Dairy farms that mix feed several times a day keep silage, hay and straw in heaps in a feed kitchen. Someone now has to load the mixer by tractor, early and late, every day. The farm needs an unattended loader that runs on rails overhead, takes a bite from any heap, weighs it and drops it into a waiting mixer.

The air is damp and full of dust, and silage juice is acid. Nothing may leak or fall into the feed. People stay outside a fence; a stop to ISO 13850 at its gate must halt and hold every motion. Heaps are uneven, so the loader will often set down on a slope.

The maker builds farm machinery, mostly welded steelwork. Its router table is 1.5 m long, and it can't pay off costly tooling at this volume.

| Need | Target or limit |
|---|---|
| Heaviest bite | 75 kg |
| Floor area served | at least 5 m across by 9 m along |
| Height served | from the floor to 0.7 m above a mixer rim at 2.0 m |
| Farthest bite, there and back | 2 minutes at most |
| Swing of the raised load after a dead stop from full travel speed | 50 mm at most |
| Clear height under the roof | 6.0 m above the floor |
| Building steel to hang from | two lines 8.4 m apart, 13 m long, bolts 5.1 m above the floor |
| Own mass on that steel | 1,400 kg at most |
| Supply | 400 V three-phase, 3.7 kW |
| Volume | 150 a year |
| Factory cost | about €20,000 |

**Design reasoning**

**What the kitchen fixes**

The two steel lines ask for a bridge on two runways, with a trolley along the bridge and a hoist below. For the load cases I allow 500 kg for trolley, hoist and grab, 400 kg for the bridge, and 75 kg of feed.

The bridge spans 8.01 m between its end posts. An IPE 200 weighs 22 kg/m and sags about 15 mm with 575 kg in the middle (5,640 N × 8.01³ m³ / 48EI). A lattice 830 mm deep between chord centres weighs about as much, and sags less than 2 mm. It needs only sawn tube and welding, so I take the lattice. Its chords are 70 mm square, with a 3 mm wall on top and 6.3 mm below.

The trolley's rail is a 60.3 × 8 mm pipe behind the lower chord, on eleven stubs 660 mm apart. One wheel carries about 2.8 kN, which gives 2,820 × 660 / 4 = 465 N m and 31 MPa in the pipe. The local bending of the tube walls at the stubs' welds matters more. That is why the chord and the pipe are thick there. The trolley has one grooved wheel in each of two carriages. Cam followers above and below the chord, with 0.6 mm of play, stop it rolling about the pipe.

Each runway is a 60 × 140 × 4 mm tube hung every 2.84 m. The right-hand wheels guide the bridge; the left-hand ones may lie 6 mm off either way, so errors in the building don't jam it.

All three travel drives use one bought gearmotor: 0.37 kW, 30:1, with brake and encoder. It gives 54 N m on a 125 mm wheel, rated at 850 N. The trolley needs about 200 N: 110 N of rolling at 2%, and 86 N to reach 0.3 m/s in 2 s. The bridge needs about 340 N and has two drives.

**Lifting without a mast**

A rigid mast doesn't swing, but it must rise through the trolley. From beams 4.4 m above the floor, 2.7 m of lift puts its head at 7.1 m, and the roof is at 6.0 m. Straps take no height, so I use two polyester straps, 50 × 2 mm, on two drums on one shaft.

Each strap winds on itself. At the top the coil is 146 mm across, which is the worst case for torque. With 285 kg hanging (grab 185, guide 25, feed 75), the drum needs 2,796 N × 0.073 m = 204 N m. A 1.5 kW motor on a 40:1 worm gearbox gives 10.2 × 40 × 0.75 = 306 N m, a margin of 1.5. Each strap carries 1.4 kN and is rated at 20 kN. At the lowest point 3.3 turns remain on each drum.

Straps alone fail on swing. Raised, the free length is 467 mm, and a dead stop from 0.3 m/s swings the grab by 0.3 × √(0.467 / 9.81) = 65 mm. They also let it twist. So a passive scissor of seven stages hangs between trolley and grab. Its links are aluminium tube, 25 × 40 × 3 mm and 840 mm between end holes; steel would add about 22 kg to the hoist's load.

A scissor on a single pin at the top would still swing about that pin. I therefore let its top axle slide in upright slots, and guide each top link in a level slot 120 mm further down its length. Both top links must then lean alike, and the scissor stays upright at any height. I estimate 31 N/mm from it when raised, on top of 6 N/mm from the straps. The stopping energy of 12.8 J then gives √(2 × 12.8 / 37,000) = 26 mm. The lower end keeps one pivot, so that the grab can tilt on a heap.

**One push for two shells**

Hydraulics could leak oil into the feed. Two electric actuators would need matching to each other, and a second one costs money. I use one sealed ball-screw actuator of 14 kN and a crossed link that takes the second shell along. The lever is 190 mm long and works 31° either side of upright, so the stroke is 2 × 190 × sin 31° = 196 mm of the 200 available. At the ends the arm is 163 mm and the torque 2.28 kN m. The link's arms there add up to 312 mm, so at stall it carries 7.3 kN when both shells press alike. If a stone holds only the second shell, the link takes up to 2.28 / 0.138 = 16.5 kN. That bends its studs' 16 mm necks to 16,500 × 10.5 / 402 = 431 MPa, so the necks must be thicker, or their steel shown to bear it. With the shells shut, the lips press on each other with 7.3 × 0.174 / 0.57 = 2.2 kN.

The shells are welded from stainless 304, mostly cut by laser. The lips and side knives are hardened 420 and bolted on, because they wear.

**Covers, power and wiring**

The winch and the cabinet sit in two pods at the ends of the trolley's beams, with the space between them free for the rising grab. Their covers and the grab's hood are vacuum-formed ASA, 4.5 mm thick. At 150 machines a year an injection tool this large would never pay back, while a forming mould is cheap. The hood is 1,600 mm long and the router table 1,500 mm, so it is made in two halves.

Enclosed conductor rails bring 400 V to the bridge and the trolley, with no cable loops over the heaps. One power cable and one bus cable run down the scissor, tied to its links, through conduit at the near elbows. Rubber rings on the axles keep the folded links off them. A supply under the hood makes 48 V for the actuator. A load cell at each strap's lower end weighs the bite.

**Getting it up and keeping it running**

The runways go up first. The bridge is lowered between two hangers, and catches are bolted on under the runways. The trolley comes complete with its winch and cabinet and hooks over the pipe; then the lower guide rollers are shimmed. The scissor is pinned together from the top down, the grab is hung on it, and the straps are threaded and levelled. For service, each red cover is freed by two rubber latches and still hangs on two pegs.

**Against the brief**

- Bite of 75 kg: met for lifting, with a drum margin of 1.5 at the top, where it is least. Whether 2.2 kN at the lips fills the shells from packed silage is to be tested.
- Area: met, 5.4 × 10.0 m between the end switches.
- Height: met. The lips reach the floor and rise to 2.95 m. They dip 37 mm as they swing open, which leaves 0.9 m above the rim.
- Time: met by calculation for the motions alone. Two 10 m runs take 71 s with ramps of 2 s, lifting and lowering 25 s and the shells 12 s: 108 s. A trial must show that the hoist's ramps and the weighing fit in the 12 s left.
- Swing: to be tested. I estimate 26 mm along the runways; across them I have no figure.
- Clear height: met, 5.46 m to the top chord.
- Building steel: met. The runways are 11.75 m long and their hangers bolt up at 5.1 m, with the middles of the bolt pairs 8.43 m apart.
- Mass: met. I estimate 1,160 kg; the allowances above with 370 kg of runways come to 1,270 kg.
- Supply: met if the shells stand still while the hoist and all travel drives run together. The four motors draw about 3.4 kW at full load, the controls 0.12 kW and the actuator 0.86 kW. The hoist stays below full load: 204 / (40 × 0.75) = 6.8 N m of its motor's 10.2.
- Stop: the gate's stop trips the main switch and the brakes fall in. To be tested.
- Damp, dust and acid: not met at the shells' link, otherwise to be tested. The shells are stainless, and the cabinet, grab box and actuator are sealed to IP65 or better. But the link's studs and rod ends are zinc-plated, and silage juice eats zinc; they must be stainless.
- Leaks and loose parts: not met at the three travel gearboxes, otherwise to be tested. The gearboxes hold oil above the feed, behind lip seals; screws have lock nuts or threadlocker. Lip seals wear, so each gearbox has a welded drip tray under it; the hoist's lies below the motor, which hangs from its gearbox. The trays are wiped out at every service. On the travel gearboxes, oil from the seal on the wheel's side can still run through the plate's shaft hole and down its inner face, past the tray. That hole needs a raised rim on the wheel's side, and a groove below it that leads the oil out over the tray.
- Sloping heaps: to be tested along the runways, not met across them. The grab's pivot lets it tilt along the runways, but not across them. It needs a second pivot at right angles to the first, with more room for the scissor above the deck and in the hood's opening, where it now has 4 and 25 mm. The swing across the runways must be worked out with that pivot.
- Weighing: fitted, accuracy to be tested. The scissor's share of the weight changes with height, so the empty reading must be taken at the same height.
- Cost: not costed, which must be done before release. The formed covers, the single actuator, the undriven scissor and the shared travel drive serve it.

Some weak spots stay open. With the grab fully lowered a dead stop could still swing it by an estimated 134 mm, so the bridge should travel with the grab raised. As the lowest stage lands, I estimate 92 MPa in the links against a yield of 110 beside their welds. That margin is thin and needs testing. The links take their 92 MPa with every bite, so the lowest stage needs stronger tube, sized for fatigue at its welds, which adds to the hoist's load. That need is missed: a stiffer tube also lands harder, so the landing load must be worked out together with the tube.

A crack at one of the rail's stubs could drop the trolley, so the stress range there may be 90 / 1.35 = 67 MPa at most for two million cycles (EN 1993-1-9). With walls of 5 mm in the chord and 6.5 mm in the pipe I estimate 82 MPa. The bending stress in a wall falls with the square of its thickness, so 6.3 and 8 mm bring it down to 82 × (6.5 / 8)² = 54 MPa. That estimate needs testing too.

I still have to draw the second pivot with its room, the stronger links, the shell link's new studs and rod ends, and the rims and grooves at the travel gearboxes into the model that follows, and I'll release it only with all of them.

design.py (build123d, millimetres) builds the pieces and their assembly, and ends with product, the parts list, where each made piece names the folder of its shop programs. Part 1 of 5:

FILE: design.py
"""Overhead feed grabber: a bridge on two runways, a trolley with two pods, a strap hoist with a scissor guide, and a two-shell grab."""

import contextlib
import functools
import math

from build123d import *


# Heights are measured from the open lips, which stand in the feed.

BASE = (Align.CENTER, Align.CENTER, Align.MIN)
HANG = (Align.CENTER, Align.CENTER, Align.MAX)
X, Y, Z = (1, 0, 0), (0, 1, 0), (0, 0, 1)
SIDES = (-1, 1)


def sin(angle):
    return math.sin(math.radians(angle))


def cos(angle):
    return math.cos(math.radians(angle))


def tan(angle):
    return math.tan(math.radians(angle))


def turned(point, angle):
    """A point of a plane, turned about its origin."""
    return point[0] * cos(angle) - point[1] * sin(angle), point[0] * sin(angle) + point[1] * cos(angle)


def grid(a, b, at=(0, 0)):
    """The four corners of a hole pattern a x b."""
    return [(at[0] + i * a / 2, at[1] + k * b / 2) for i in SIDES for k in SIDES]


def back(way):
    return tuple(-v for v in way)


def at(point, z=Z, x=None):
    """A place whose z axis points along z and whose x axis points along x."""
    return Location(Plane(point, x or (Y if abs(z[0]) > 0.9 else X), z))


def front(x, y, z):
    """An upright place for a plate that grows toward -y."""
    return at((x, y, z), back(Y))


def rear(x, y, z):
    """An upright place for a plate that grows toward +y."""
    return at((x, y, z), Y, back(X))


def side(x, y, z):
    """An upright place for a plate that grows toward +x."""
    return at((x, y, z), X)


def spot(place, x=0, y=0, z=0):
    """A point of a place, in the product's frame."""
    return [round(v, 3) for v in (place * Pos(x, y, z)).position]


def heading_of(place, way=Z):
    return [round(v, 5) for v in (place * Pos(*way)).position - place.position]


def over(place, points, z=0):
    return [place * Pos(x, y, z) for x, y in points]


FLIP = Rot(180, 0, 0)
BOTH = (Rot(0, 0, 0), Rot(0, 0, 180))  # the right and the left pod; the near and the far shell

# ---------------------------------------------------------------- Features and standard parts
CLEAR = {3: 3.4, 4: 4.5, 5: 5.5, 6: 6.6, 8: 9, 10: 11, 12: 13.5, 16: 17.5, 20: 21}
PITCH = {3: 0.5, 4: 0.7, 5: 0.8, 6: 1, 8: 1.25, 10: 1.5, 12: 1.75, 16: 2, 20: 2.5}
FLATS = {3: 5.5, 4: 7, 5: 8, 6: 10, 8: 13, 10: 16, 12: 18, 16: 24, 20: 30}
CAP_HEAD = {3: (5.5, 2.5), 4: (7, 3), 5: (8.5, 4), 6: (10, 5), 8: (13, 6), 10: (16, 8), 12: (18, 10), 20: (30, 17)}  # ISO 4762: head, key
BUTTON_HEAD = {4: (7.6, 2.5), 5: (9.5, 3), 6: (10.5, 4), 8: (14, 5), 10: (17.5, 6)}  # ISO 7380
LOCK_NUT = {5: (4.7, 6.2), 6: (5.2, 7), 8: (6.8, 9.2), 10: (8.4, 11.4), 12: (10.8, 14.4), 16: (14.8, 19.6), 20: (18, 24)}  # ISO 7040: hexagon, height
SINK_HEAD = {6: (13.44, 4), 10: (22.4, 6)}  # ISO 10642
WASHER_T = 2.5  # ISO 7089 M12
KEYS = {25: (8, 7, 4, 56), 35: (10, 8, 5, 63)}  # DIN 6885 by shaft: width, height, depth in the shaft, length
UCFL = {25: (130, 68, 99, 14, 27, 35.8, 33.7), 35: (161, 90, 130, 15, 34, 44.4, 46.1)}  # length, width, bolts, flange, hub, height, inner ring
LEAD_IN, GROUND_LEAD_IN = 1, 0.5  # chamfer on shafts, pins and seats; on shafts that are too long for the lathe


def holes(points, d):
    """Through holes along z."""
    with Locations(*points):
        Cylinder(d / 2, 2000, mode=Mode.SUBTRACT)


def tapped_end(z, way, d, depth, pitch=None):
    """A blind tapped hole in the end of a bar, with the drill's run-on."""
    pitch = pitch or PITCH[d]
    with Locations(at((0, 0, z), (0, 0, way))):
        Cylinder(d / 2, depth, align=HANG, mode=Mode.SUBTRACT)
        Cylinder((d - pitch) / 2, depth + 3 * pitch, align=HANG, mode=Mode.SUBTRACT)


def outline(corners, radius=0):
    """A polygon for the sketch in hand, with its corners rounded."""
    with BuildSketch(mode=Mode.PRIVATE) as shape:
        Polygon(*corners, align=None)
        if radius:
            fillet(shape.vertices(), radius)
    face = shape.face()
    return face if face.normal_at().Z > 0 else -face


def mirrored(corners):
    """The right half of an outline, and its left half."""
    return [*corners, *[(-x, y) for x, y in corners[::-1]]]


def box_section(w, h, wall, corner=0):
    """Cold-formed hollow section, EN 10219; with a corner radius of its own, hot-finished, EN 10210."""
    corner = corner or 2 * wall
    with BuildSketch() as section:
        RectangleRounded(w, h, corner)
        RectangleRounded(w - 2 * wall, h - 2 * wall, corner - wall, mode=Mode.SUBTRACT)
    return section.sketch


def spun(profile):
    """The face of a turned piece from its (radius, z) corners."""
    return Plane.XZ * outline(profile)


def hex_socket(top, key, depth):
    with BuildSketch(Plane.XY.offset(top)) as socket:
        RegularPolygon(key / 2, 6, major_radius=False)
    extrude(socket.sketch, -depth, mode=Mode.SUBTRACT)


def hexagon(flats, z, height):
    with BuildSketch(Plane.XY.offset(z)) as six:
        RegularPolygon(flats / 2, 6, major_radius=False)
    extrude(six.sketch, height)


def shank(d, length):
    tip = min(0.6, 0.12 * d)
    return [(0, -length), (d / 2 - tip, -length), (d / 2, tip - length), (d / 2, 0)]


def make_cap_screw(d, length):
    head, key = CAP_HEAD[d]
    with BuildPart() as screw:
        revolve(spun([*shank(d, length), (head / 2, 0), (head / 2, 0.9 * d), (head / 2 - 0.09 * d, d), (0, d)]))
        hex_socket(d, key, 0.55 * d)
    return screw.part


def make_button_screw(d, length):
    head, key = BUTTON_HEAD[d]
    with BuildPart() as screw:
        revolve(spun([*shank(d, length), (head / 2, 0), (head / 2, 0.08 * d), (0.44 * head, 0.26 * d), (0.62 * key, 0.55 * d), (0, 0.55 * d)]))
        hex_socket(0.55 * d, key, 0.33 * d)
    return screw.part


def make_hex_bolt(d, length):
    with BuildPart() as bolt:
        revolve(spun([*shank(d, length), (0, 0)]))
        hexagon(FLATS[d], 0, 0.625 * d)
    return bolt.part


def make_countersunk_screw(d, length):
    head, key = SINK_HEAD[d]
    with BuildPart() as screw:
        revolve(spun([*shank(d, length)[:3], (d / 2, (d - head) / 2), (head / 2, 0), (0, 0)]))
        hex_socket(0, key, 0.44 * d)
    return screw.part


def make_set_screw():
    with BuildPart() as screw:
        revolve(spun([*shank(8, 10), (0, 0)]))
        hex_socket(0, 4, 3.9)
    return screw.part


def make_lock_nut(d):
    six, height = LOCK_NUT[d]
    with BuildPart() as nut:
        hexagon(FLATS[d], 0, six)
        with Locations((0, 0, six)):
            Cone(0.47 * FLATS[d], 0.4 * FLATS[d], height - six, align=BASE)
        holes([(0, 0)], d)
    return nut.part


def make_nut(d, height):
    with BuildPart() as nut:
        hexagon(FLATS[d], 0, height)
        holes([(0, 0)], d)
    return nut.part


CIRCLIPS = {16: (1, 15.2), 20: (1.2, 19), 25: (1.2, 23.9)}  # DIN 471 by shaft: thickness, groove
CIRCLIP_PLAY = 0.1  # its groove is so much wider


def make_circlip(shaft):
    """As it lies in a groove that begins at z = 0."""
    t, groove = CIRCLIPS[shaft]
    with BuildPart() as clip:
        with BuildSketch(Plane.XY.offset(CIRCLIP_PLAY / 2)):
            with Locations((-0.6, 0)):
                Circle(groove / 2 + 2.4)
            with Locations((groove / 2 + 1.5, 0)):
                RectangleRounded(5, 9, 1.5)
            Circle(groove / 2, mode=Mode.SUBTRACT)
            Rectangle(shaft, 1.5, align=(Align.MIN, Align.CENTER), mode=Mode.SUBTRACT)
        extrude(amount=t)
    return clip.part


def cut_circlip_grooves(shaft, places):
    t, groove = CIRCLIPS[shaft]
    with Locations(*places):
        add(make_ring(groove, 2 * shaft, t + CIRCLIP_PLAY), mode=Mode.SUBTRACT)


RIVET_HOLE, RIVET_HEAD, RIVET_LONG, RIVET_THREAD = 9, (13, 1.5), 16.5, 6.5  # blind rivet nut M6 for walls of 3 to 5.5


def make_rivet_nut():
    with BuildPart() as nut:
        # the collar that forms behind the wall is left out
        body = [(RIVET_HOLE / 2, 0), (RIVET_HOLE / 2, 0.5 - RIVET_LONG), (RIVET_HOLE / 2 - 0.5, -RIVET_LONG), (3, -RIVET_LONG), (3, RIVET_THREAD - RIVET_LONG), (3.6, RIVET_THREAD - RIVET_LONG)]
        revolve(spun([*body, (3.6, RIVET_HEAD[1]), (RIVET_HEAD[0] / 2, RIVET_HEAD[1]), (RIVET_HEAD[0] / 2, 0)]))
    return nut.part


RING_T, RING_BARREL, RING_END = 1.7, 5.5, 18  # ring terminal 6 mm2, M6; the lead leaves along +x
TOOTHED_T = 0.7  # DIN 6798 A M6, pressed flat


def make_ring_terminal():
    with BuildPart() as terminal:
        with BuildSketch():
            SlotCenterPoint((3.5, 0), (7, 0), 10)
        extrude(amount=RING_T)
        with Locations(at((RING_END, 0, RING_BARREL / 2), X)):
            Cylinder(RING_BARREL / 2, 9, align=HANG)
        holes([(0, 0)], 6.4)
    return terminal.part


def make_ring(bore, outside, height):
    """A washer or a spacer."""
    with BuildPart() as ring:
        Cylinder(outside / 2, height, align=BASE)
        holes([(0, 0)], bore)
    return ring.part


def make_flanged_bush(bore, outside, length, flange, wall):
    """The flange seats on z = 0, the body goes down."""
    with BuildPart() as bush:
        end = wall - length
        revolve(spun([(bore / 2, wall), (flange / 2, wall), (flange / 2, 0), (outside / 2, 0), (outside / 2, end + 1), (outside / 2 - 0.35, end), (bore / 2, end)]))
    return bush.part


def make_key(shaft):
    width, height, _, length = KEYS[shaft]
    with BuildPart() as key:
        with BuildSketch():
            SlotOverall(length, width)
        extrude(amount=height)
    return key.part


def key_place(shaft, z):
    """Where a key lies in a shaft along z; it points to +x."""
    return at((shaft / 2 - KEYS[shaft][2], 0, z), X, Z)


def cut_key_seats(shaft, spots):
    width, height, _, length = KEYS[shaft]
    with BuildSketch(*[Plane(key_place(shaft, z)) for z in spots]) as seats:
        SlotOverall(length + 0.2, width)
    extrude(seats.sketch, height, mode=Mode.SUBTRACT)


def keyway_top(shaft):
    return shaft / 2 + KEYS[shaft][1] - KEYS[shaft][2] + 0.3


def cut_keyed_bore(shaft):
    holes([(0, 0)], shaft)
    with Locations((keyway_top(shaft) / 2, 0)):
        Box(keyway_top(shaft), KEYS[shaft][0], 2000, mode=Mode.SUBTRACT)


def make_bearing_housing(shaft):
    """Oval flange unit UCFL with the insert's outer ring; the bolts lie on x."""
    length, width, bolts, flange, hub, _, ring = UCFL[shaft]
    ear = (length - bolts) / 2
    lean = math.degrees(math.acos((width / 2 - ear) / (bolts / 2)))
    with BuildPart() as housing:
        with BuildSketch():
            Circle(width / 2)
            with GridLocations(bolts, 1, 2, 1):
                Circle(ear)
            top = [(bolts / 2 + ear * cos(lean), ear * sin(lean)), turned((width / 2, 0), lean)]
            add(outline(mirrored([(x, -y) for x, y in top[::-1]] + top)))
        extrude(amount=flange)
        with Locations((0, 0, flange)):
            Cone(width / 2 - 2, 0.45 * width, hub - flange, align=BASE)
        with Locations(at((0, 0, (flange + hub) / 2), Y)):
            Cylinder(3, width / 2 + 7, align=BASE)  # grease nipple
        holes([(0, 0)], ring + 0.1)
        holes([(s * bolts / 2, 0) for s in SIDES], 16)
        with Locations((0, 0, hub / 2 + 2)):
            Torus(ring / 2, 0.09 * ring, mode=Mode.SUBTRACT)  # the balls' race
    return housing.part


def make_bearing_ring(shaft):
    """Inner ring with its row of balls."""
    hub, height, ring = UCFL[shaft][4:]
    with BuildPart() as inner:
        with Locations((0, 0, 1.6)):
            Cylinder(ring / 2, height - 1.6, align=BASE)
        with Locations((0, 0, hub / 2 + 2)):
            Torus(ring / 2, 0.09 * ring - 0.06)
        holes([(0, 0)], shaft)
    return inner.part


BUFFER = (40, 30, 20)  # diameter, height, M8 stud


def make_buffer(d, height, stud):
    with BuildPart() as buffer:
        Cylinder(d / 2, height, align=BASE)
        fillet(buffer.edges().group_by(Axis.Z)[-1], 3)
        Cylinder(4, stud, align=HANG)
    return buffer.part


GLAND, GLAND_BORE, GLAND_H = 16, 8.4, 22
WALL_FLATS, WALL_THREAD = {16: 19, 20: 24}, 6  # of what is screwed into an enclosure's wall, by its thread: across flats; the thread's length
CONNECTORS = {"Power": (20, 23, 27, 70), "Signal": (16, 12, 20, 55)}  # IEC 61076: thread in the wall, coupling thread, the plug's diameter and height
SOCKET_H, PLUG_UP = 14, 5


def make_gland():
    with BuildPart() as gland:
        Cylinder(GLAND / 2, WALL_THREAD, align=HANG)
        hexagon(WALL_FLATS[GLAND], 0, 4)
        Cylinder(WALL_FLATS[GLAND] / 2 - 0.5, GLAND_H, align=BASE)
        fillet(gland.edges().group_by(Axis.Z)[-1], 4)
        holes([(0, 0)], GLAND_BORE)
    return gland.part


def make_socket(kind):
    """Keyed panel socket; its contacts are left out"""
    wall, coupling, _, _ = CONNECTORS[kind]
    with BuildPart() as socket:
        Cylinder(wall / 2, WALL_THREAD, align=HANG)
        hexagon(WALL_FLATS[wall], 0, 4)
        Cylinder(coupling / 2, SOCKET_H, align=BASE)
    return socket.part


def make_plug(kind):
    """As it sits on its socket: coupling nut, body and cable grip."""
    _, coupling, d, high = CONNECTORS[kind]
    with BuildPart() as plug:
        nut = [(0, SOCKET_H), (coupling / 2, SOCKET_H), (coupling / 2, PLUG_UP), (d / 2, PLUG_UP), (d / 2, 0.35 * high)]
        revolve(spun([*nut, (d / 2 - 1.5, 0.35 * high), (d / 2 - 1.5, 0.8 * high), (d / 2 - 4, high), (0, high)]))
    return plug.part


SENSOR, SENSOR_PITCH, SENSOR_GAP = (26, 40, 12), 16, 4  # inductive block; it looks along -y, from half its range


def sensor_holes(face):
    return [(face[0] + s * SENSOR_PITCH / 2, face[1] + SENSOR[1] / 2 + 6) for s in SIDES]


def make_proximity_switch():
    with BuildPart() as switch:
        Box(*SENSOR, align=(Align.CENTER, Align.MIN, Align.MIN))
        chamfer(switch.edges().filter_by(Axis.Z), 1.5)
        holes(sensor_holes((0, 0)), CLEAR[4])
    return switch.part


# ---------------------------------------------------------------- Worm gearmotors
# The output shaft is z and the mounting face z = 0; the motor runs along +x, at y = -centres.
TRAVEL_GEAR = dict(shaft=25, centres=50, wide=85, half=60, screw=8, neck=80, flange=105, motor=138, long=175, brake=(87, 36), box=94, ratio=30)  # size 050 with IEC 71 B14
HOIST_GEAR = dict(shaft=35, centres=90, wide=133, half=103, screw=10, neck=130, flange=200, motor=176, long=240, brake=(128, 48), box=102, ratio=40)  # size 090 with IEC 90 B5
GEAR_FOOT, GEAR_PLAY = 27, 0.1


def gear_screws(gear):
    inset = gear["half"] - 14
    return [(s * inset, y) for s in SIDES for y in (inset, -1.5 * gear["centres"])]


def motor_place(gear, along=0):
    """A place on the motor's axis, behind its flange; x points to the terminal box."""
    return at((gear["neck"] + along, -gear["centres"], GEAR_FOOT + gear["wide"] / 2), X, Z)


def motor_tail(gear):
    return gear["long"] + gear["brake"][1] + 30


def worm_sizes(gear):
    """Radii of the worm, its shaft and its wheel."""
    worm = 0.24 * gear["centres"]
    return worm, 0.65 * worm, gear["centres"] - worm - 0.4


def make_gearbox(gear):
    half, top = gear["half"], GEAR_FOOT + gear["wide"]
    worm, spindle, wheel = worm_sizes(gear)
    low = -1.5 * gear["centres"] - 11
    with BuildPart() as box:
        with BuildSketch(Plane.XY.offset(GEAR_FOOT)):
            add(outline([(-half, low), (half, low), (half, half - 3), (-half, half - 3)], 10))
        extrude(amount=gear["wide"])
        Cylinder(half - 12, GEAR_FOOT, align=BASE)
        with Locations(*gear_screws(gear)):
            Cylinder(gear["screw"] + 1, GEAR_FOOT, align=BASE)
        with Locations(motor_place(gear)):
            Cylinder(0.3 * gear["wide"], gear["neck"] - half + 1, align=HANG)
            Cylinder(gear["flange"] / 2, 9, align=HANG)
            Cylinder(spindle + GEAR_PLAY / 2, gear["neck"] + half - 6, align=HANG, mode=Mode.SUBTRACT)
        with Locations(motor_place(gear, -gear["neck"])):
            Cylinder(worm + 2, half + 1, mode=Mode.SUBTRACT)  # oil room
        with Locations((0, 0, GEAR_FOOT + gear["wide"] / 2)):
            Cylinder(wheel + 3, 0.4 * gear["wide"] + 1, mode=Mode.SUBTRACT)
        with Locations((0, 0, top)):
            Cylinder(half - 22, 3, align=BASE)  # bearing cover with its lip seal
        holes([(0, 0)], gear["shaft"] + 15 + GEAR_PLAY)
        holes(gear_screws(gear), CLEAR[gear["screw"]])
    return box.part


def make_worm_wheel(gear):
    """The hollow output shaft with its bronze wheel; teeth left out"""
    with BuildPart() as wheel:
        with Locations((0, 0, GEAR_FOOT + gear["wide"] / 2)):
            Cylinder(gear["shaft"] / 2 + 7.5, gear["wide"] + 7)
            Cylinder(worm_sizes(gear)[2], 0.4 * gear["wide"])
        cut_keyed_bore(gear["shaft"])
    return wheel.part


def make_motor_frame(gear):
    d, long = gear["motor"], gear["long"]
    with BuildPart() as frame:
        Cylinder(gear["flange"] / 2, 11, align=BASE)
        Cylinder(0.37 * d, 30, align=BASE)
        with BuildSketch(Plane.XY.offset(24)):
            Circle(0.44 * d)
            with PolarLocations(0.45 * d, 24):
                Rectangle(0.1 * d - 0.2, 3)
        extrude(amount=long - 24)
        with Locations((0.4 * d, 0, 36)):
            Box(0.1 * d + 42, gear["box"], gear["box"], align=(Align.MIN, Align.CENTER, Align.MIN))  # terminal box
        with Locations((d / 2 + 22, 0, 36 + gear["box"])):
            Cylinder(11, 20, align=BASE)  # its gland
        with Locations((0, 0, 36)):
            Cylinder(0.39 * d, long - 48, align=BASE, mode=Mode.SUBTRACT)
        holes([(0, 0)], 2 * worm_sizes(gear)[1] + GEAR_PLAY)
    return frame.part


def make_motor_stator(gear):
    """Core and windings."""
    d, long = gear["motor"], gear["long"]
    with BuildPart() as stator:
        half = [(0.26 * d, 42), (0.36 * d, 42), (0.36 * d, 62), (0.39 * d, 62)]
        revolve(spun([*half, *[(r, long + 24 - z) for r, z in half[::-1]], (0.26 * d, long - 38), (0.22 * d, long - 38), (0.22 * d, 62), (0.26 * d, 62)]))
    return stator.part


def make_motor_rotor(gear):
    """Cage rotor on one shaft with the worm and the fan."""
    d, long = gear["motor"], gear["long"]
    worm, spindle, _ = worm_sizes(gear)
    with BuildPart() as rotor:
        with Locations((0, 0, 7 - gear["neck"] - gear["half"])):
            Cylinder(spindle, gear["neck"] + gear["half"] + motor_tail(gear) + 12, align=BASE)
        with Locations((0, 0, -gear["neck"])):
            Cylinder(worm, gear["half"])
        with Locations((0, 0, 62)):
            Cylinder(0.22 * d - 0.4, long - 100, align=BASE)
        with Locations((0, 0, motor_tail(gear) - 23)):
            Cylinder(0.12 * d, 16, align=BASE)
            with PolarLocations(0.24 * d, 6):
                Box(0.3 * d, 3, 16, align=BASE)
    return rotor.part


def make_motor_brake(gear):
    with BuildPart() as brake:
        with Locations((0, 0, gear["long"])):
            Cylinder(gear["brake"][0] / 2, gear["brake"][1], align=BASE)
        holes([(0, 0)], 2 * worm_sizes(gear)[1] + 0.4)
    return brake.part


def make_motor_cowl(gear):
    d, long, tail = gear["motor"], gear["long"], motor_tail(gear)
    with BuildPart() as cowl:
        revolve(spun([(d / 2, long), (d / 2, tail - 8), (d / 2 - 8, tail), (14, tail), (14, tail - 2), (d / 2 - 9, tail - 2), (d / 2 - 2, tail - 9), (d / 2 - 2, long)]))
        with PolarLocations(0.33 * d, 10):
            Cylinder(0.07 * d, 3 * tail, mode=Mode.SUBTRACT)
    return cowl.part


ENCODER = (58, 36)


def make_motor_encoder(gear):
    with BuildPart() as encoder:
        with Locations((0, 0, motor_tail(gear))):
            Cylinder(ENCODER[0] / 2, ENCODER[1], align=BASE)
            Cylinder(7, ENCODER[1] + 14, align=BASE)  # M12 plug
            Cylinder(worm_sizes(gear)[1] + 0.2, 22, align=BASE, mode=Mode.SUBTRACT)
    return encoder.part


# Drip trays under the gearboxes, for what a worn lip seal lets out
DRIP_T, DRIP_RISE = 2, 5  # sheet; the bridge tray's back wall stands so far above its rim, which the gearbox passes on its way in
BRIDGE_DRIP, BRIDGE_DRIP_AT = (126, 165, 20), (-122, 12.5)  # size; its middle from the drive wheel's: across, along
TROLLEY_DRIP, TROLLEY_DRIP_AT = (170, 126, 20), (-15, -128)  # size; from the drive wheel's axle: along, up
HOIST_DRIP, HOIST_DRIP_AT = (300, 208, 25), (-706, 2870)  # size; along, height; it lies below the motor


def drip_tray(x, y, high):
    """Folded sheet, welded at its corners."""
    with BuildPart() as tray:
        Box(x, y, high, align=BASE)
        with Locations((0, 0, DRIP_T)):
            Box(x - 2 * DRIP_T, y - 2 * DRIP_T, high, align=BASE, mode=Mode.SUBTRACT)
    return tray.part


def make_bridge_drip_tray():
    """Its back wall stands up to the drive plate's lower edge."""
    x, y, high = BRIDGE_DRIP
    with BuildPart() as tray:
        add(drip_tray(*BRIDGE_DRIP))
        with Locations((x / 2, 0, 0)):
            Box(DRIP_T, y, high + DRIP_RISE, align=(Align.MAX, Align.CENTER, Align.MIN))
    return tray.part


def make_trolley_drip_tray():
    return drip_tray(*TROLLEY_DRIP)


def make_hoist_drip_tray():
    return drip_tray(*HOIST_DRIP)


# ---------------------------------------------------------------- Formed covers
COVER_WALL = 4.5  # ASA, after forming
SEAM_X, SEAM_Z, SEAM_LEAN = 731, 3027, 7.6  # where a pod's red and grey covers meet
POD_SIDE = (724, 130, 3300)  # the rim's side: half length, height of its widest point, radius
POD_TOP, POD_BOTTOM = (718, 2800), (690, 2500)  # distance from the seam's middle, radius
POD_CORNERS = (200, 110)  # radii below and above
OUTER_DRAFT, OUTER_DROOP, OUTER_EDGE = 6.5, 3.5, 22  # the flanks' draft, the fall of their axis, the radius of the dome's edge
DOME_AXIS, DOME_HIGH, DOME_LONG = (97, -1545), 2000, 1300  # the dome's axis (up, out), and its radii in height and length
BAND_HALF, BAND_RISE, BAND_FLANK, BAND_BLEND = 265, 22, 45, 50  # the raised band down the dome's middle
SEAM_GAP, SEAM_LAP = 10.5, 25  # the grey rim lies inside the red one, on a seal
INNER_FACE_X, INNER_DRAFT, INNER_RISE, INNER_EDGE = 540, 7, 4, 25
TRAY_DEPTH, TRAY_ROUND = 55, 20  # the ledge under the belly
BELLY_Z, BELLY_HALF, BELLY_CORNER, BELLY_SLOPE, BELLY_ROUND = 2576, 520, 41, 31, 160  # the sloping underside of the grey cover
SNOUT_DEPTH, SNOUT_HALF, SNOUT_Z, SNOUT_BLEND = 252, 236, 3475, 20  # the mouth that the beams pass
SNOUT_DRAFTS = (18, 38)  # at the sides, below
VENT_HALF, VENT_Z, VENT_DEPTH, VENT_DRAFT, VENT_ROUND, VENT_CORNER = 150, (2625, 2830), 16, 40, 20, 45  # recess with a row of air holes
VENT_HOLES, VENT_HOLE_D = [(y, 2757) for y in range(-110, 111, 20)], 16
COVER_SCREWS = [(s * y, z) for s in SIDES for y, z in ((236, 3221), (236, 2657), (573, 2720))]
COVER_HOLE = 8  # leaves the covers room to grow
LAMP_AT, LAMP_D, LAMP_H, LAMP_PITCH, LAMP_DISH = (150, 3207), 150, 12, 100, (80, 5)
HOOD_Z, HOOD_HALF, HOOD_LONG, HOOD_GAP = 727, 355, 800, 1
SKIRT_RAMP, SKIRT_STEP, SKIRT_BLEND, CROWN_BLEND = (70, 83), 7, 20, 1000
SHOULDER_H, SPINE_FOOT_H, SPINE_H, SPINE_HALF, HOOD_DRAFT, HOOD_ROUND, HOOD_HOLLOW = 250, 310, 365, 248, 3, 16, 14
BUTTRESS_Y, BUTTRESS_H, BUTTRESS_DRAFT = (150, 340), 383, 8
PANEL_HALF, PANEL_H, PANEL_DEPTH, PANEL_LEDGE = 120, 145, 35, 50  # recessed panel in the hood's end
WELL_HALF, WELL_LONG, WELL_ROUND = 132, 495, 40  # the opening that the scissor folds into
HOOD_SCREW_X, HOOD_SCREW_H, CAP_AT, CAP_D, CAP_H = 243, 22, (286, 245), 56, 8
LATCH_SCREWS, KEEPER_SCREW, KEEPER_EYE, KEEPER_T = (135, 155), 135, -20, 2  # along the flanks, from their rims
LATCH_BLOCK, LATCH_FOOT = (44, 20, 6), 10  # glued inside the grey cover
LATCH_FREE, LATCH_STRETCH = 120, 10  # the latch's length as sold, and what its keeper draws it out by; it is drawn stretched
LATCH_PEG, KEYHOLE = (7, 12, 3), (7.5, 12.5, 9)  # neck, head, the head's height; the keeper's seat, its entry, between them
PEG, PEG_COLLAR, PEG_TAP, PEG_HOLE, PEG_Y = (8, 15), (14, 4.8), 9, 10, 300  # the red cover hangs on two pegs on top, and swings shut against two below
PEG_ALONG = {1: 14, -1: 27.7}  # from the grey rim: on top, below
SEAL_WIDE, SEAL_SQUEEZE = 8, 1.5  # a strip of 6, squeezed by a quarter
TYPE_PLATE, TYPE_PLATE_AT, TYPE_PLATE_PITCH = (85, 165, 0.8), (120, -145), 140  # under the near latch
LASER_AT, LASER_WINDOW = (850, 183), 64  # the beam leaves through the right pod's floor

OUTER_PLACE = at((SEAM_X, 0, SEAM_Z), (cos(SEAM_LEAN), 0, sin(SEAM_LEAN)), Y)  # of the right pod
INNER_PLACE = OUTER_PLACE * Pos(0, -SEAM_LAP * tan(OUTER_DROOP), SEAM_LAP) * Rot(0, 180, 0)  # the gap is even all round
TO_INNER = INNER_PLACE.inverse()


@functools.cache
def pod_outline(inset):
    """The rim of a pod: four flat arcs and four corners."""
    with BuildSketch() as rim:
        with Locations((0, POD_TOP[0] - POD_TOP[1])):
            Circle(POD_TOP[1] - inset)
        for x, y, radius in [(0, POD_BOTTOM[1] - POD_BOTTOM[0], POD_BOTTOM[1])] + [(s * (POD_SIDE[0] - POD_SIDE[2]), *POD_SIDE[1:]) for s in SIDES]:
            with Locations(Location((x, y), 45)):
                Circle(radius - inset, mode=Mode.INTERSECT)
        fillet([v for v in rim.vertices() if v.Y < 0], POD_CORNERS[0] - inset)
        fillet([v for v in rim.vertices() if v.Y > POD_TOP[0] / 2], POD_CORNERS[1] - inset)
    return rim.face()


def pod_flanks(inset, draft, droop, depth, start=-30):
    """The drafted flanks of a cover, whose axis falls by droop."""
    with BuildPart() as flanks:
        loft([Pos(0, -z * tan(droop), z) * pod_outline(inset + z * tan(draft)) for z in (start, depth)], ruled=True)
    return flanks.part


def convex_edges(body, above):
    """The sharp outside edges of a body that rise above a level."""
    faces = {}
    for face in body.faces():
        for edge in face.edges():
            faces.setdefault(edge, []).append(face)
    found = []
    for edge, pair in faces.items():
        if len(pair) == 2 and edge.bounding_box().max.Z > above:
            a, b = (face.normal_at(edge @ 0.5) for face in pair)
            if a.get_angle(b) > 3 and not body.is_inside(edge @ 0.5 + (a - b).normalized() * 0.2):
                found.append(edge)
    return found


@functools.cache
def outer_body(inset):
    """The red cover as a solid, inset from its outside."""
    reach, crown = POD_SIDE[0] + 120, DOME_HIGH - DOME_LONG
    top, foot = (x - inset * tan(math.degrees(math.atan2(BAND_RISE, BAND_FLANK)) / 2 + 12) for x in (BAND_HALF, BAND_HALF + BAND_FLANK))
    arc = lambda x, rise=0: (x, crown + math.sqrt((DOME_LONG + rise - inset) ** 2 - x * x))
    with BuildSketch() as profile:
        with BuildLine():
            ThreePointArc(arc(-top, BAND_RISE), arc(0, BAND_RISE), arc(top, BAND_RISE))
            for s in SIDES:
                Line(arc(s * top, BAND_RISE), arc(s * foot))
                ThreePointArc(arc(s * foot), arc(s * reach * 0.7), arc(s * reach))
            Polyline(arc(-reach), (-reach, crown), (reach, crown), arc(reach))
        make_face()
        for x, radius in ((top, BAND_BLEND - inset), (foot, BAND_BLEND + inset)):
            fillet([v for v in profile.vertices() if abs(abs(v.X) - x) < 0.01], radius)
    with BuildPart() as dome:
        revolve(Pos(0, *DOME_AXIS) * Rot(55, 0, 0) * profile.sketch, Axis((0, *DOME_AXIS), X), 70)
    with BuildPart() as body:
        add(pod_flanks(inset / cos(OUTER_DRAFT), OUTER_DRAFT, OUTER_DROOP, 560))
        add(dome.part, mode=Mode.INTERSECT)
        fillet(convex_edges(body.part, above=0), OUTER_EDGE - inset)
    return body.part


@functools.cache
def inner_body(inset):
    """The grey cover as a solid, inset from its outside."""
    face = TO_INNER * at((INNER_FACE_X + inset, 0, SEAM_Z), back(X))
    slope = Vector(cos(BELLY_SLOPE), 0, -sin(BELLY_SLOPE))
    knee = BELLY_HALF - inset * tan(BELLY_CORNER / 2)
    with BuildSketch(Plane((INNER_FACE_X, 0, BELLY_Z), Y, slope).offset(-400)) as under:
        add(outline(mirrored([(knee + 400, -600), (knee + 400, inset + 400 * tan(BELLY_CORNER)), (knee, inset)])))
        fillet([v for v in under.vertices() if abs(abs(v.X) - knee) < 1], BELLY_ROUND - inset)
    with BuildPart() as belly:
        extrude(under.sketch, 900, dir=slope)
    with BuildPart() as cutter:
        add(TO_INNER * belly.part)
        split(bisect_by=Plane.XY.offset(SEAM_LAP + TRAY_DEPTH - inset))
        fillet(cutter.faces().sort_by(Axis.Z)[0].edges().sort_by(Axis.Y)[-7:].sort_by_distance((0, 0, 0))[:5], TRAY_ROUND + inset)
    mouth = SEAM_LAP + SNOUT_DEPTH
    with BuildPart() as snout:
        for depth in (40, mouth + 40):
            aside, below = [(mouth - depth) * tan(a) - inset / cos(a) for a in SNOUT_DRAFTS]
            with BuildSketch(Plane.XY.offset(depth)):
                with Locations((0, (SNOUT_Z - SEAM_Z + SNOUT_DEPTH * sin(SEAM_LEAN)) / cos(SEAM_LEAN) - below)):
                    Rectangle(2 * (SNOUT_HALF + aside), 600, align=(Align.CENTER, Align.MIN))
        loft(ruled=True)
        fillet([e for e in snout.edges() if e.bounding_box().size.Z > 1], INNER_EDGE - inset)
    with BuildPart() as front:
        with Locations(face):
            Box(3 * POD_SIDE[0], 4 * POD_SIDE[0], 600, align=HANG)
        add(snout.part)
        fillet([e for f in front.faces() for foot in f.inner_wires() for e in foot.edges()], SNOUT_BLEND + inset)
    with BuildPart() as vent:
        for depth in (-10, VENT_DEPTH + inset):
            grow = inset / cos(VENT_DRAFT) - depth * tan(VENT_DRAFT)
            with BuildSketch(Plane(TO_INNER * at((INNER_FACE_X + depth, 0, sum(VENT_Z) / 2), X))):
                RectangleRounded(2 * (VENT_HALF + grow), VENT_Z[1] - VENT_Z[0] + 2 * grow, VENT_CORNER + grow)
        loft(ruled=True)
        fillet(vent.faces().sort_by(SortBy.AREA)[-2].edges(), VENT_ROUND + inset)
    with BuildPart() as body:
        add(pod_flanks(SEAM_GAP + inset / cos(INNER_DRAFT), INNER_DRAFT, -INNER_RISE, 400, -60))
        add(front.part, mode=Mode.INTERSECT)
        add(cutter.part, mode=Mode.SUBTRACT)
        fillet([e for e in convex_edges(body.part, above=0) if e.bounding_box().min.Z < mouth], INNER_EDGE - inset)
        add(vent.part, mode=Mode.SUBTRACT)
        fillet([e for e in convex_edges(body.part, above=0) if e.bounding_box().min.Z < mouth], VENT_ROUND - inset)
    return body.part


def frustum(x, y, z, drafts, inset):
    """A block over the spans x, y and z, whose four sides (-x, +x, -y, +y) lean in by drafts."""
    with BuildPart() as block:
        for level in (z[0], z[1] - inset):
            a, b, c, d = [(level - z[0]) * tan(draft) + inset / cos(draft) for draft in drafts]
            with BuildSketch(Plane.XY.offset(level)):
                Polygon((x[0] + a, y[0] + c), (x[1] - b, y[0] + c), (x[1] - b, y[1] - d), (x[0] + a, y[1] - d), align=None)
        loft(ruled=True)
    return block.part


def hood_wall(half, h):
    """How far out the wall above the skirt stands."""
    return half - SKIRT_STEP - h * tan(HOOD_DRAFT)


def hood_section(plane, half, rest, inset, crown=None):
    """A wall with its skirt, and the rest of the section's corners."""
    ramp = [(half - SKIRT_RAMP[0] * tan(HOOD_DRAFT), SKIRT_RAMP[0]), (hood_wall(half, SKIRT_RAMP[1]), SKIRT_RAMP[1])]
    with BuildSketch(plane) as section:
        add(outline(rest([(half + 40 * tan(HOOD_DRAFT), -40), *ramp])))
        fillet([v for v in section.vertices() if 0 < v.Y < SHOULDER_H], SKIRT_BLEND)
        if crown:
            fillet(section.vertices().sort_by_distance((*crown, 0))[0], CROWN_BLEND)
        if inset:
            offset(amount=-inset, kind=Kind.INTERSECTION)
    return section.sketch


def hood_pocket(plane, corners, x, y, drafts, inset):
    """What is taken out of the hood: a section, cut off by two drafted walls, with its edges rounded."""
    with BuildPart() as pocket:
        with BuildSketch(plane):
            add(outline(corners))
            if inset:
                offset(amount=inset, kind=Kind.INTERSECTION)
        extrude(amount=2 * HOOD_LONG, both=True)
        add(frustum(x, y, (0, 2 * SPINE_H), back(drafts), -inset), mode=Mode.INTERSECT)
        fillet(pocket.edges(), HOOD_HOLLOW + inset)
    return pocket.part


@functools.cache
def hood_body(inset):
    """Half of the hood as a solid, inset from its outside. It runs on below its rim and past the middle joint."""
    sky, far, run_on = BUTTRESS_H + 80, 2 * HOOD_LONG, -60
    fall = (SPINE_FOOT_H - SHOULDER_H) / (hood_wall(HOOD_HALF, SHOULDER_H) - SPINE_HALF)
    shoulder = [(SPINE_HALF, SPINE_FOOT_H), (SPINE_HALF + 180, SPINE_FOOT_H - 180 * fall), (SPINE_HALF + 180, sky), (SPINE_HALF - (sky - SPINE_FOOT_H) * tan(BUTTRESS_DRAFT), sky)]
    end, spread = hood_wall(HOOD_LONG, PANEL_H), BUTTRESS_H * tan(BUTTRESS_DRAFT)
    panel = [(end + 60, PANEL_H - 60 * tan(PANEL_LEDGE)), (end - PANEL_DEPTH, PANEL_H + PANEL_DEPTH * tan(PANEL_LEDGE)), (hood_wall(HOOD_LONG, sky) - PANEL_DEPTH, sky), (end + 60, sky)]
    pockets = [hood_pocket(Plane.XZ, shoulder, (0, far), span, (0, 0, BUTTRESS_DRAFT, BUTTRESS_DRAFT), inset) for span in ((-HOOD_HALF, BUTTRESS_Y[0] - spread), (BUTTRESS_Y[1] + spread, HOOD_LONG + 100))]
    with BuildPart() as body:
        extrude(hood_section(Plane.XZ, HOOD_HALF, lambda wall: mirrored([*wall, (hood_wall(HOOD_HALF, sky), sky)]), inset), far, both=True)
        top = [(hood_wall(HOOD_LONG, SPINE_H), SPINE_H), (BUTTRESS_Y[1] + 80, BUTTRESS_H), (run_on, BUTTRESS_H), (run_on - 30, -40)]
        extrude(hood_section(Plane.YZ, HOOD_LONG, lambda wall: wall + top, inset, top[1]), far, both=True, mode=Mode.INTERSECT)
        add(pockets + [pocket.mirror(Plane.YZ) for pocket in pockets], mode=Mode.SUBTRACT)
        add(hood_pocket(Plane.YZ, panel, (8 - PANEL_HALF, PANEL_HALF - 8), (0, far), (HOOD_DRAFT, HOOD_DRAFT, 0, 0), inset), mode=Mode.SUBTRACT)
        fillet([e for e in convex_edges(body.part, above=0) if e.bounding_box().max.Y > 0], HOOD_ROUND - inset)
    return body.part


def shell_of(body, low, high):
    """A formed wall: the body less its room, trimmed to a box."""
    with BuildPart() as cover:
        add(body(0))
        add(body(COVER_WALL), mode=Mode.SUBTRACT)
        with Locations(low):
            Box(*(b - a for a, b in zip(low, high)), align=Align.MIN, mode=Mode.INTERSECT)
    return cover.part


def wall_place(centre, radius, out, draft, droop, along):
    """A place on a cover's wall, over an arc of its rim: z points outward, x runs away from the rim."""
    run = (Vector(0, -tan(droop), 1) - out * tan(draft)).normalized()
    normal = out.cross(Vector(Z)).cross(run).normalized() * -1
    return at(Vector(*centre) + out * radius + run * along, tuple(normal), tuple(run))


def flank_place(s, inset, draft, droop, along, up=0):
    """On the near or the far wall, up from latch height."""
    radius, rise = POD_SIDE[2] - inset, up - POD_SIDE[1]
    return wall_place((s * (POD_SIDE[0] - POD_SIDE[2]), POD_SIDE[1]), radius, Vector(s * math.sqrt(radius**2 - rise**2), rise) / radius, draft, droop, along)


def peg_place(s, up):
    """On the grey cover's top or bottom wall."""
    reach, arc = POD_TOP if up > 0 else POD_BOTTOM
    radius = arc - SEAM_GAP
    return wall_place((0, up * (reach - arc)), radius, Vector(s * PEG_Y, up * math.sqrt(radius**2 - PEG_Y**2)) / radius, INNER_DRAFT, -INNER_RISE, PEG_ALONG[up])


def outer_flank(s, along):
    return flank_place(s, 0, OUTER_DRAFT, OUTER_DROOP, along)


def inner_flank(s, along, up=0):
    return flank_place(s, SEAM_GAP, INNER_DRAFT, -INNER_RISE, along, up)


def face_place(y, z):
    """A place on the right pod's inner face; z points out of the cover."""
    return at((INNER_FACE_X, y, z), back(X))


def hood_end_place(x):
    """A place on the skirt at the hood's end; z points out of the hood."""
    return at((x, HOOD_LONG - HOOD_SCREW_H * tan(HOOD_DRAFT), HOOD_SCREW_H), (0, cos(HOOD_DRAFT), sin(HOOD_DRAFT)))


def pierce(places, d, reach=15):
    """Holes along the z axes of the places, to reach on either side."""
    with Locations(*places):
        Cylinder(d / 2, 2 * reach, mode=Mode.SUBTRACT)


LAMP_SCREWS = [(-LAMP_AT[0], LAMP_AT[1] + s * LAMP_PITCH / 2) for s in SIDES]
TYPE_PLATE_SCREWS = [inner_flank(1, TYPE_PLATE_AT[0], TYPE_PLATE_AT[1] + s * TYPE_PLATE_PITCH / 2) for s in SIDES]
PEG_PLACES = [peg_place(s, up) for up in SIDES for s in SIDES]
HOOK_HOLES = [OUTER_PLACE.inverse() * INNER_PLACE * peg_place(s, 1) * Pos(0, 0, PEG_COLLAR[1] + COVER_WALL / 2) for s in SIDES]
WINDOW_PLACE = OUTER_PLACE.inverse() * Pos(*LASER_AT, SEAM_Z - POD_BOTTOM[0] + 35)


def make_outer_cover():
    with BuildPart() as cover:
        add(shell_of(outer_body, (-900, -900, 0), (900, 900, 900)))
        pierce([outer_flank(s, KEEPER_SCREW) for s in SIDES], CLEAR[5])
        pierce(HOOK_HOLES, PEG_HOLE)
        pierce([WINDOW_PLACE], LASER_WINDOW, 40)
    return cover.part


def make_inner_cover():
    with BuildPart() as cover:
        add(shell_of(inner_body, (-900, -900, 0), (900, 900, SEAM_LAP + SNOUT_DEPTH)))
        pierce([TO_INNER * face_place(*p) for p in COVER_SCREWS], COVER_HOLE)
        pierce([TO_INNER * face_place(*p) for p in LAMP_SCREWS], CLEAR[6])
        pierce([TO_INNER * face_place(-LAMP_AT[0], LAMP_AT[1])], 12)
        pierce([TO_INNER * face_place(*p) for p in VENT_HOLES], VENT_HOLE_D, 30)
        pierce([inner_flank(s, along) for s in SIDES for along in LATCH_SCREWS] + TYPE_PLATE_SCREWS + PEG_PLACES, CLEAR[5])
    return cover.part


def make_hood_half():
    """The hood is in two halves, since the router's table is shorter than the whole"""
    with BuildPart() as hood:
        add(shell_of(hood_body, (-900, HOOD_GAP / 2, 0), (900, 900, 900)))
        with BuildSketch(Plane.XY.offset(SPINE_H - 20)):
            RectangleRounded(2 * WELL_HALF, 2 * WELL_LONG, WELL_ROUND)
        extrude(amount=60, mode=Mode.SUBTRACT)
        pierce([hood_end_place(s * HOOD_SCREW_X) for s in SIDES], COVER_HOLE, 8)
        pierce([Pos(s * CAP_AT[0], CAP_AT[1], BUTTRESS_H) for s in SIDES], CLEAR[10], 8)
    return hood.part


def make_seam_seal():
    """Sponge strip round the grey rim, drawn into the red cover that squeezes it."""
    with BuildPart() as seal:
        add(pod_flanks(COVER_WALL - SEAL_SQUEEZE + SEAM_LAP * tan(OUTER_DRAFT), -OUTER_DRAFT, -OUTER_DROOP, 1 + SEAL_WIDE, 1))
        add(pod_flanks(SEAM_GAP, INNER_DRAFT, -INNER_RISE, SEAM_LAP, -5), mode=Mode.SUBTRACT)
        with Locations(*[TO_INNER * OUTER_PLACE * outer_flank(s, 0) * Pos(0, 0, -COVER_WALL - 1) for s in SIDES]):
            Box(4 * SEAM_LAP, 24, 10, align=BASE, mode=Mode.SUBTRACT)  # pressed in by the keepers
        pierce(PEG_PLACES, PEG_COLLAR[0])  # and aside by the pegs
    return seal.part


PEG_PROFILE = [(0, 0), (PEG_COLLAR[0] / 2, 0), (PEG_COLLAR[0] / 2, PEG_COLLAR[1]), (PEG[0] / 2, PEG_COLLAR[1]), (PEG[0] / 2, PEG[1] - 3), (PEG[0] / 2 - 2, PEG[1]), (0, PEG[1])]


def make_cover_peg():
    with BuildPart() as peg:
        revolve(spun(PEG_PROFILE))
        tapped_end(0, -1, 5, PEG_TAP)
    return peg.part


def make_type_plate():
    """Drawn as its screws bend it to the flank."""
    with BuildPart() as plate:
        with BuildSketch(Plane(inner_flank(1, *TYPE_PLATE_AT)).offset(TYPE_PLATE[2] + 1)):
            RectangleRounded(*TYPE_PLATE[:2], 6)
        extrude(amount=-COVER_WALL)
        for inset, mode in ((SEAM_GAP - TYPE_PLATE[2] / cos(INNER_DRAFT), Mode.INTERSECT), (SEAM_GAP, Mode.SUBTRACT)):
            add(pod_flanks(inset, INNER_DRAFT, -INNER_RISE, SNOUT_DEPTH), mode=mode)
        pierce(TYPE_PLATE_SCREWS, CLEAR[5])
    return plate.part


def make_latch_keeper():
    with BuildPart() as keeper:
        with BuildSketch():
            with Locations(((KEEPER_EYE + KEEPER_SCREW) / 2, 0)):
                SlotCenterToCenter(KEEPER_SCREW - KEEPER_EYE, 20)
            with Locations((KEEPER_EYE + KEYHOLE[2] / 2, 0)):
                SlotCenterToCenter(KEYHOLE[2], KEYHOLE[0], mode=Mode.SUBTRACT)
        extrude(amount=KEEPER_T)
        holes([(KEEPER_SCREW, 0)], CLEAR[5])
        holes([(KEEPER_EYE + KEYHOLE[2], 0)], KEYHOLE[1])
    return keeper.part


def make_latch_block():
    with BuildPart() as block:
        with BuildSketch():
            with Locations((sum(LATCH_SCREWS) / 2, 0)):
                RectangleRounded(*LATCH_BLOCK[:2], 3)
        extrude(amount=LATCH_BLOCK[2])
        holes([(x, 0) for x in LATCH_SCREWS], 5)
    return block.part


def make_cover_latch():
    """Rubber draw latch: a foot, two strands and a nose whose headed peg hooks behind the keeper's keyhole."""
    foot = sum(LATCH_SCREWS) / 2
    peg = foot + 20 - (LATCH_FREE + LATCH_STRETCH) + 10
    with BuildPart() as latch:
        with BuildSketch(Plane.XZ):
            Polygon((peg - 10, 16), (peg + 16, 16), (foot - 30, 0), (foot + 20, 0), (foot + 20, LATCH_FOOT), (foot - 25, LATCH_FOOT), (peg + 18, 24), (peg - 10, 24), align=None)
        extrude(amount=13, both=True)
        with BuildSketch():
            with Locations(((peg + foot) / 2, 0)):
                SlotOverall(foot - peg - 44, 10)
        extrude(amount=40, mode=Mode.SUBTRACT)
        with Locations((peg, 0, 7)):
            Cylinder(LATCH_PEG[0] / 2, 12, align=BASE)
            Cylinder(LATCH_PEG[1] / 2, LATCH_PEG[2], align=BASE)
        holes([(x, 0) for x in LATCH_SCREWS], CLEAR[5])
    return latch.part


def make_lamp():
    with BuildPart() as lamp:
        Cylinder(LAMP_D / 2, LAMP_H, align=BASE)
        fillet(lamp.edges().group_by(Axis.Z)[-1], LAMP_H - 3)
        with Locations(*[(0, s * LAMP_PITCH / 2, LAMP_H) for s in SIDES]):
            CounterBoreHole(CLEAR[6] / 2, 5.5, 6)
        with Locations((0, 0, LAMP_H)):
            Cone(LAMP_DISH[0] / 2 - 2 * LAMP_DISH[1], LAMP_DISH[0] / 2, LAMP_DISH[1], align=HANG, mode=Mode.SUBTRACT)
    return lamp.part


# ---------------------------------------------------------------- Wheels
WHEEL_D, WHEEL_RIM, WHEEL_WIDE, WHEEL_ROOM = 125, 149, 86, 100  # tread, flanges, over them, between the plates
TREADS = {"Guiding": 62, "Floating": 72, "Grooved": None}  # the right runway guides the bridge, the left one may lie 6 off; the round rail
WHEEL_SHAFT, IDLER_AXLE, PLATE_T, SHAFT_HOLE = 25, 20, 12, 40
PLATE_OUT = WHEEL_ROOM / 2 + PLATE_T

WHEEL_SHAFT_SPAN = (-PLATE_OUT - 38, PLATE_OUT + GEAR_FOOT + TRAVEL_GEAR["wide"])
WHEEL_KEYS = (0, PLATE_OUT + GEAR_FOOT + TRAVEL_GEAR["wide"] / 2)
WHEEL_HUB, SPACER = WHEEL_WIDE / 2 + 4, (32, 3)  # half the hub's length; tube
SPACER_LONG = (PLATE_OUT + 1.5 - WHEEL_HUB, PLATE_OUT + GEAR_FOOT - 4 - WHEEL_HUB)  # up to the bearing's ring; up to the gearbox's hollow shaft
IDLER_SHIM = 2  # each side of an idler's tube; chosen to fill the welded fork
WHEEL_BEARING_SCREWS = [(s * UCFL[WHEEL_SHAFT][2] / 2, 0) for s in SIDES]


def cut_round_groove():
    """The tread of a wheel that runs on the round rail."""
    groove = RAIL_D / 2 + 0.5
    with BuildSketch(Plane.XZ) as section:
        with Locations((WHEEL_D / 2 + groove, 0)):
            Circle(groove)
    revolve(section.sketch, mode=Mode.SUBTRACT)


def wheel_profile(bore, tread):
    half = [(bore / 2, WHEEL_HUB), (32, WHEEL_HUB), (32, 16), (WHEEL_D / 2 - 14, 16), (WHEEL_D / 2 - 14, WHEEL_WIDE / 2), (WHEEL_RIM / 2, WHEEL_WIDE / 2)]
    if tread:
        half += [(WHEEL_RIM / 2, tread / 2 + 2), (WHEEL_D / 2 + 10, tread / 2), (WHEEL_D / 2, tread / 2)]
    return spun([*half, *[(r, -z) for r, z in half[::-1]]])


def make_drive_wheel(kind):
    with BuildPart() as wheel:
        revolve(wheel_profile(20, TREADS[kind]))
        if not TREADS[kind]:
            cut_round_groove()
        cut_keyed_bore(WHEEL_SHAFT)
    return wheel.part


def make_idler_wheel(kind):
    with BuildPart() as wheel:
        revolve(wheel_profile(34, TREADS[kind]))
        if not TREADS[kind]:
            cut_round_groove()
        with Locations(*[(0, 0, s * (WHEEL_WIDE / 2 - 3)) for s in SIDES]):
            Cylinder(47.1 / 2, 14.4, mode=Mode.SUBTRACT)  # seats of two 6204
    return wheel.part


def make_idler_bearings():
    """Two 6204 on their spacer tube, which the axle bolt clamps between two shims."""
    with BuildPart() as bearings:
        Cylinder(14, WHEEL_ROOM - 2 * IDLER_SHIM)
        with Locations(*[(0, 0, s * (WHEEL_WIDE / 2 - 3)) for s in SIDES]):
            Cylinder(47 / 2, 14)
        holes([(0, 0)], IDLER_AXLE + 0.1)
    return bearings.part


def make_outer_wheel_spacer():
    return make_ring(SPACER[0] - 2 * SPACER[1], SPACER[0], SPACER_LONG[0])


def make_inner_wheel_spacer():
    return make_ring(SPACER[0] - 2 * SPACER[1], SPACER[0], SPACER_LONG[1])


def rod(d, low, high, lead=LEAD_IN):
    """Corners of a plain shaft with both lead-ins."""
    return [(0, low), (d / 2 - lead, low), (d / 2, low + lead), (d / 2, high - lead), (d / 2 - lead, high), (0, high)]


def make_wheel_shaft():
    with BuildPart() as shaft:
        revolve(spun(rod(WHEEL_SHAFT, *WHEEL_SHAFT_SPAN)))
        cut_key_seats(WHEEL_SHAFT, WHEEL_KEYS)
    return shaft.part


# ---------------------------------------------------------------- Bridge
RAIL_Z, RAIL_D, RAIL_WALL, RAIL_SPAN = 3790, 60.3, 8, (-5300, 1640)  # a thick wall for the stubs' welds
CHORD, CHORD_Y, TRUSS_H = (70, 70, 3), -145, 830  # the lower chord's butt weld is ground flush for the guide rollers
LOWER_CHORD = (*CHORD[:2], 6.3, 10)  # hot-finished, with a thicker wall, since the rail's stubs stand on it
NODE_X, NODE_PITCH, NODES = 1570, 1320, 6  # the right-hand foot of the diagonals
DIAGONAL, DIAGONAL_Y = (40, 30, 2), -159  # their welds keep off the guide rollers' track
DIAGONAL_LEAN = round(math.degrees(math.atan2(NODE_PITCH / 2, TRUSS_H)), 1)
POST_H = TRUSS_H - CHORD[1]
POST_X = (NODE_X - (NODES - 0.5) * NODE_PITCH - 45, NODE_X + NODE_PITCH / 2 + 45)
CHORD_LONG = (POST_X[1] - POST_X[0] + CHORD[0]) / 2
CHORD_BACK = CHORD_Y + CHORD[0] / 2
STUB_T, STUB_Z, STUB_HEEL, STUBS = 15, (-26, 12), (30, 29), [NODE_X - k * NODE_PITCH / 2 for k in range(11)]
VENT_D = 10  # lets the zinc in and out
RIB_BITE = 0.04  # the ribs of a tube plug stand out by 1 more, and are drawn as the bore bends them
SLIP = 0.5  # a plate slides onto its tube, and rests on it to be welded
TROLLEY_AXLE_Z = RAIL_Z + RAIL_D / 2 + WHEEL_D / 2
RAIL_STOP_X, RAIL_BUFFER_H, STOP_T, STOP_LOW = (-5250, 1590), 105, 20, -20  # the stops sit on the rail, so that the covers pass under them
TROLLEY_FLAG, TROLLEY_FLAG_IN, TROLLEY_FLAG_UP, FLAG_T = (110, 54), 85, 29, 6  # for the end switches: size, from the stop, its top above the rail's middle
RUNWAY, RUNWAY_Z, RUNWAY_SPAN = (60, 140, 4), 3900, (-1600, 10150)
END_BEAM, END_BEAM_LONG, END_BEAM_RISE, WHEELBASE = (WHEEL_ROOM, 120, 4), 800, 18, 1040
RUNWAY_X = [x + s * (CHORD[0] / 2 + PLATE_T + WHEEL_ROOM / 2) for s, x in zip(SIDES, POST_X)]
BRIDGE_AXLE_Z = RUNWAY_Z + RUNWAY[1] / 2 + WHEEL_D / 2
END_PLATE = ((-190, 90), (-56, 90))  # a wheel plate's reach from its axle: along, up
END_BOLTS = grid(150, 64)
RUNWAY_STOP_Y, RUNWAY_BUFFER_H = (-1500, 10100), 75
HANGERS = [RUNWAY_SPAN[0] + 200 + k * (RUNWAY_SPAN[1] - RUNWAY_SPAN[0] - 400) / 4 for k in range(5)]
HANGER_T, HANGER_BACK, HANGER_ARM = 12, 205, (365, 445)  # from the runway's middle: out to the wall, up to the arm that the building's steel carries
CONDUCTOR, CONDUCTOR_TAB, COLLECTOR_H, COLLECTOR_PITCH = (44, 60), 70, 40, 110
CONDUCTOR_GAP, CONDUCTOR_X = 8, 15  # above the collector; outside the runway's middle
RUNWAY_CONDUCTOR_Z = BRIDGE_AXLE_Z + END_BEAM_RISE + END_BEAM[1] / 2 + RIVET_HEAD[1] + COLLECTOR_H + CONDUCTOR_GAP
BRIDGE_CONDUCTOR_Z = RAIL_Z + TRUSS_H - CONDUCTOR[1] - CONDUCTOR_TAB
CONDUCTOR_BRACKETS = [-4400 + k * 1480 for k in range(5)]
CONDUCTOR_HANGERS, CONDUCTOR_HANGER_T = [(a + b) / 2 for a, b in zip(HANGERS, HANGERS[1:])], 6  # midway between the runway's own
CONDUCTOR_RIB, CLIP_PLAY, CLIP_LONG, TAB_T = (3, 4), 0.5, 30, 4  # the rail is fixed at its feed end, and slides by its ribs in all other hangers
BUMPER_UP = sum(END_PLATE[1]) / 2
CATCH_T, CATCH_GAP, CATCH_SCREWS = 10, (10, 4), [(-40, s * 35) for s in SIDES]  # reaches under the runway: gaps beside it and below it
BRIDGE_FLAG, BRIDGE_FLAG_X = (90, 240), 100  # on the end hangers, for the end switches
INVERTER, INVERTER_SCREWS, INVERTER_Z, INVERTER_IN, INVERTER_PLATE_T = (180, 220, 150), grid(150, 240), 4385, 75, 8  # one on each end post
SWITCH_PLATE, SWITCH_Z = (260, 200, 6), 1000  # on the wall by the kitchen's gate; the floor is up to 800 lower
ISOLATOR, ISOLATOR_X, ISOLATOR_PITCH = (90, 130, 85), -55, 150
STATION, STATION_X, STATION_PITCH = (68, 68, 53), 70, 90
RUNWAY_EARTH, BRIDGE_EARTH = (165, 190), (50, -70)  # M6 on a hanger and behind the inverter


SLEEVE, SLEEVE_HOLE = (20, 3.5), 20.25  # welded in where a bolt crosses a hollow section


def make_sleeve(length):
    with BuildPart() as sleeve:
        Cylinder(SLEEVE[0] / 2, length)
        holes([(0, 0)], SLEEVE[0] - 2 * SLEEVE[1])
    return sleeve.part


def make_end_beam_sleeve():
    return make_sleeve(END_BEAM[0])


def make_box_length(section, length):
    with BuildPart() as bar:
        extrude(box_section(*section), length)
    return bar.part


def make_chord():
    return make_box_length(CHORD, CHORD_LONG)


def make_lower_chord():
    return make_box_length(LOWER_CHORD, CHORD_LONG)


def make_runway_beam():
    return make_box_length(RUNWAY, (RUNWAY_SPAN[1] - RUNWAY_SPAN[0]) / 2)


def make_end_post():
    with BuildPart() as post:
        extrude(box_section(*CHORD), POST_H)
        pierce([at((0, -CHORD[1] / 2, z), Y) for z in (25, POST_H - 25)], VENT_D)
    return post.part


def make_diagonal():
    half = POST_H / 2 / cos(DIAGONAL_LEAN)
    with BuildPart() as diagonal:
        extrude(box_section(*DIAGONAL), half + DIAGONAL[0], both=True)
        with Locations(Rot(0, -DIAGONAL_LEAN, 0)):
            Box(4 * half, 4 * DIAGONAL[1], POST_H, mode=Mode.INTERSECT)  # both mitres
        pierce([at((0, DIAGONAL[1] / 2, s * (half - 45)), Y) for s in SIDES], VENT_D, 5)
    return diagonal.part


def make_rail():
    with BuildPart() as rail:
        Cylinder(RAIL_D / 2, (RAIL_SPAN[1] - RAIL_SPAN[0]) / 2, align=BASE)
        Cylinder(RAIL_D / 2 - RAIL_WALL, 4 * RAIL_Z, mode=Mode.SUBTRACT)
    return rail.part


def make_rail_plug():
    with BuildPart() as plug:
        bore = RAIL_D / 2 - RAIL_WALL
        ribs = [p for z in (-4, -10, -16) for p in ((bore - 2, z), (bore + RIB_BITE, z), (bore + RIB_BITE, z - 1), (bore - 2, z - 2))]
        revolve(spun([(0, 5), (RAIL_D / 2 - 3, 5), (RAIL_D / 2, 2), (RAIL_D / 2, 0), (bore - 2, 0), *ribs, (bore - 2, -20), (bore - 4, -20), (bore - 4, 2), (0, 2)]))
    return plug.part


def make_chord_plug():
    """Closes the top chord round the two cables that run in it."""
    with BuildPart() as plug:
        with BuildSketch():
            RectangleRounded(*CHORD[:2], 2 * CHORD[2])
        extrude(amount=5)
        for grow, z, long in ((-2, 0, 20), *[(RIB_BITE, z, 1) for z in (-4, -10, -16)]):
            with BuildSketch(Plane.XY.offset(z)):
                RectangleRounded(*(size - 2 * (CHORD[2] - grow) for size in CHORD[:2]), CHORD[2] + grow)
                Rectangle(*(size - 2 * (CHORD[2] + 4) for size in CHORD[:2]), mode=Mode.SUBTRACT)
            extrude(amount=-long)
        with BuildSketch():
            SlotOverall(36, 14, rotation=90)
        extrude(amount=5, mode=Mode.SUBTRACT)
    return plug.part


def make_rail_stub():
    with BuildPart() as stub:
        with BuildSketch():
            run, half = STUB_HEEL  # it spreads over the chord's whole flat
            add(outline([(CHORD_BACK, -half), (CHORD_BACK + run, STUB_Z[0]), (-22, STUB_Z[0]), (-22, STUB_Z[1]), (CHORD_BACK + run, STUB_Z[1]), (CHORD_BACK, half)]))
            Circle(RAIL_D / 2 + 0.1, mode=Mode.SUBTRACT)
        extrude(amount=STUB_T)
    return stub.part


def make_rail_stop():
    with BuildPart() as stop:
        with BuildSketch():
            add(outline(mirrored([(51, STOP_LOW), (51, 30), (26, RAIL_BUFFER_H + 26)]), 12))
        extrude(amount=STOP_T)
        holes([(0, -SLIP / 2)], RAIL_D + SLIP)
        holes([(0, RAIL_BUFFER_H)], 8)
    return stop.part


def make_flag(size):
    with BuildPart() as flag:
        Box(*size, FLAG_T, align=BASE)
    return flag.part


def make_trolley_flag():
    return make_flag(TROLLEY_FLAG)


def make_bridge_flag():
    return make_flag(BRIDGE_FLAG)


CONDUCTOR_SCREW = (CONDUCTOR_X, RUNWAY_CONDUCTOR_Z + CONDUCTOR[1] + CONDUCTOR_TAB - RUNWAY_Z)
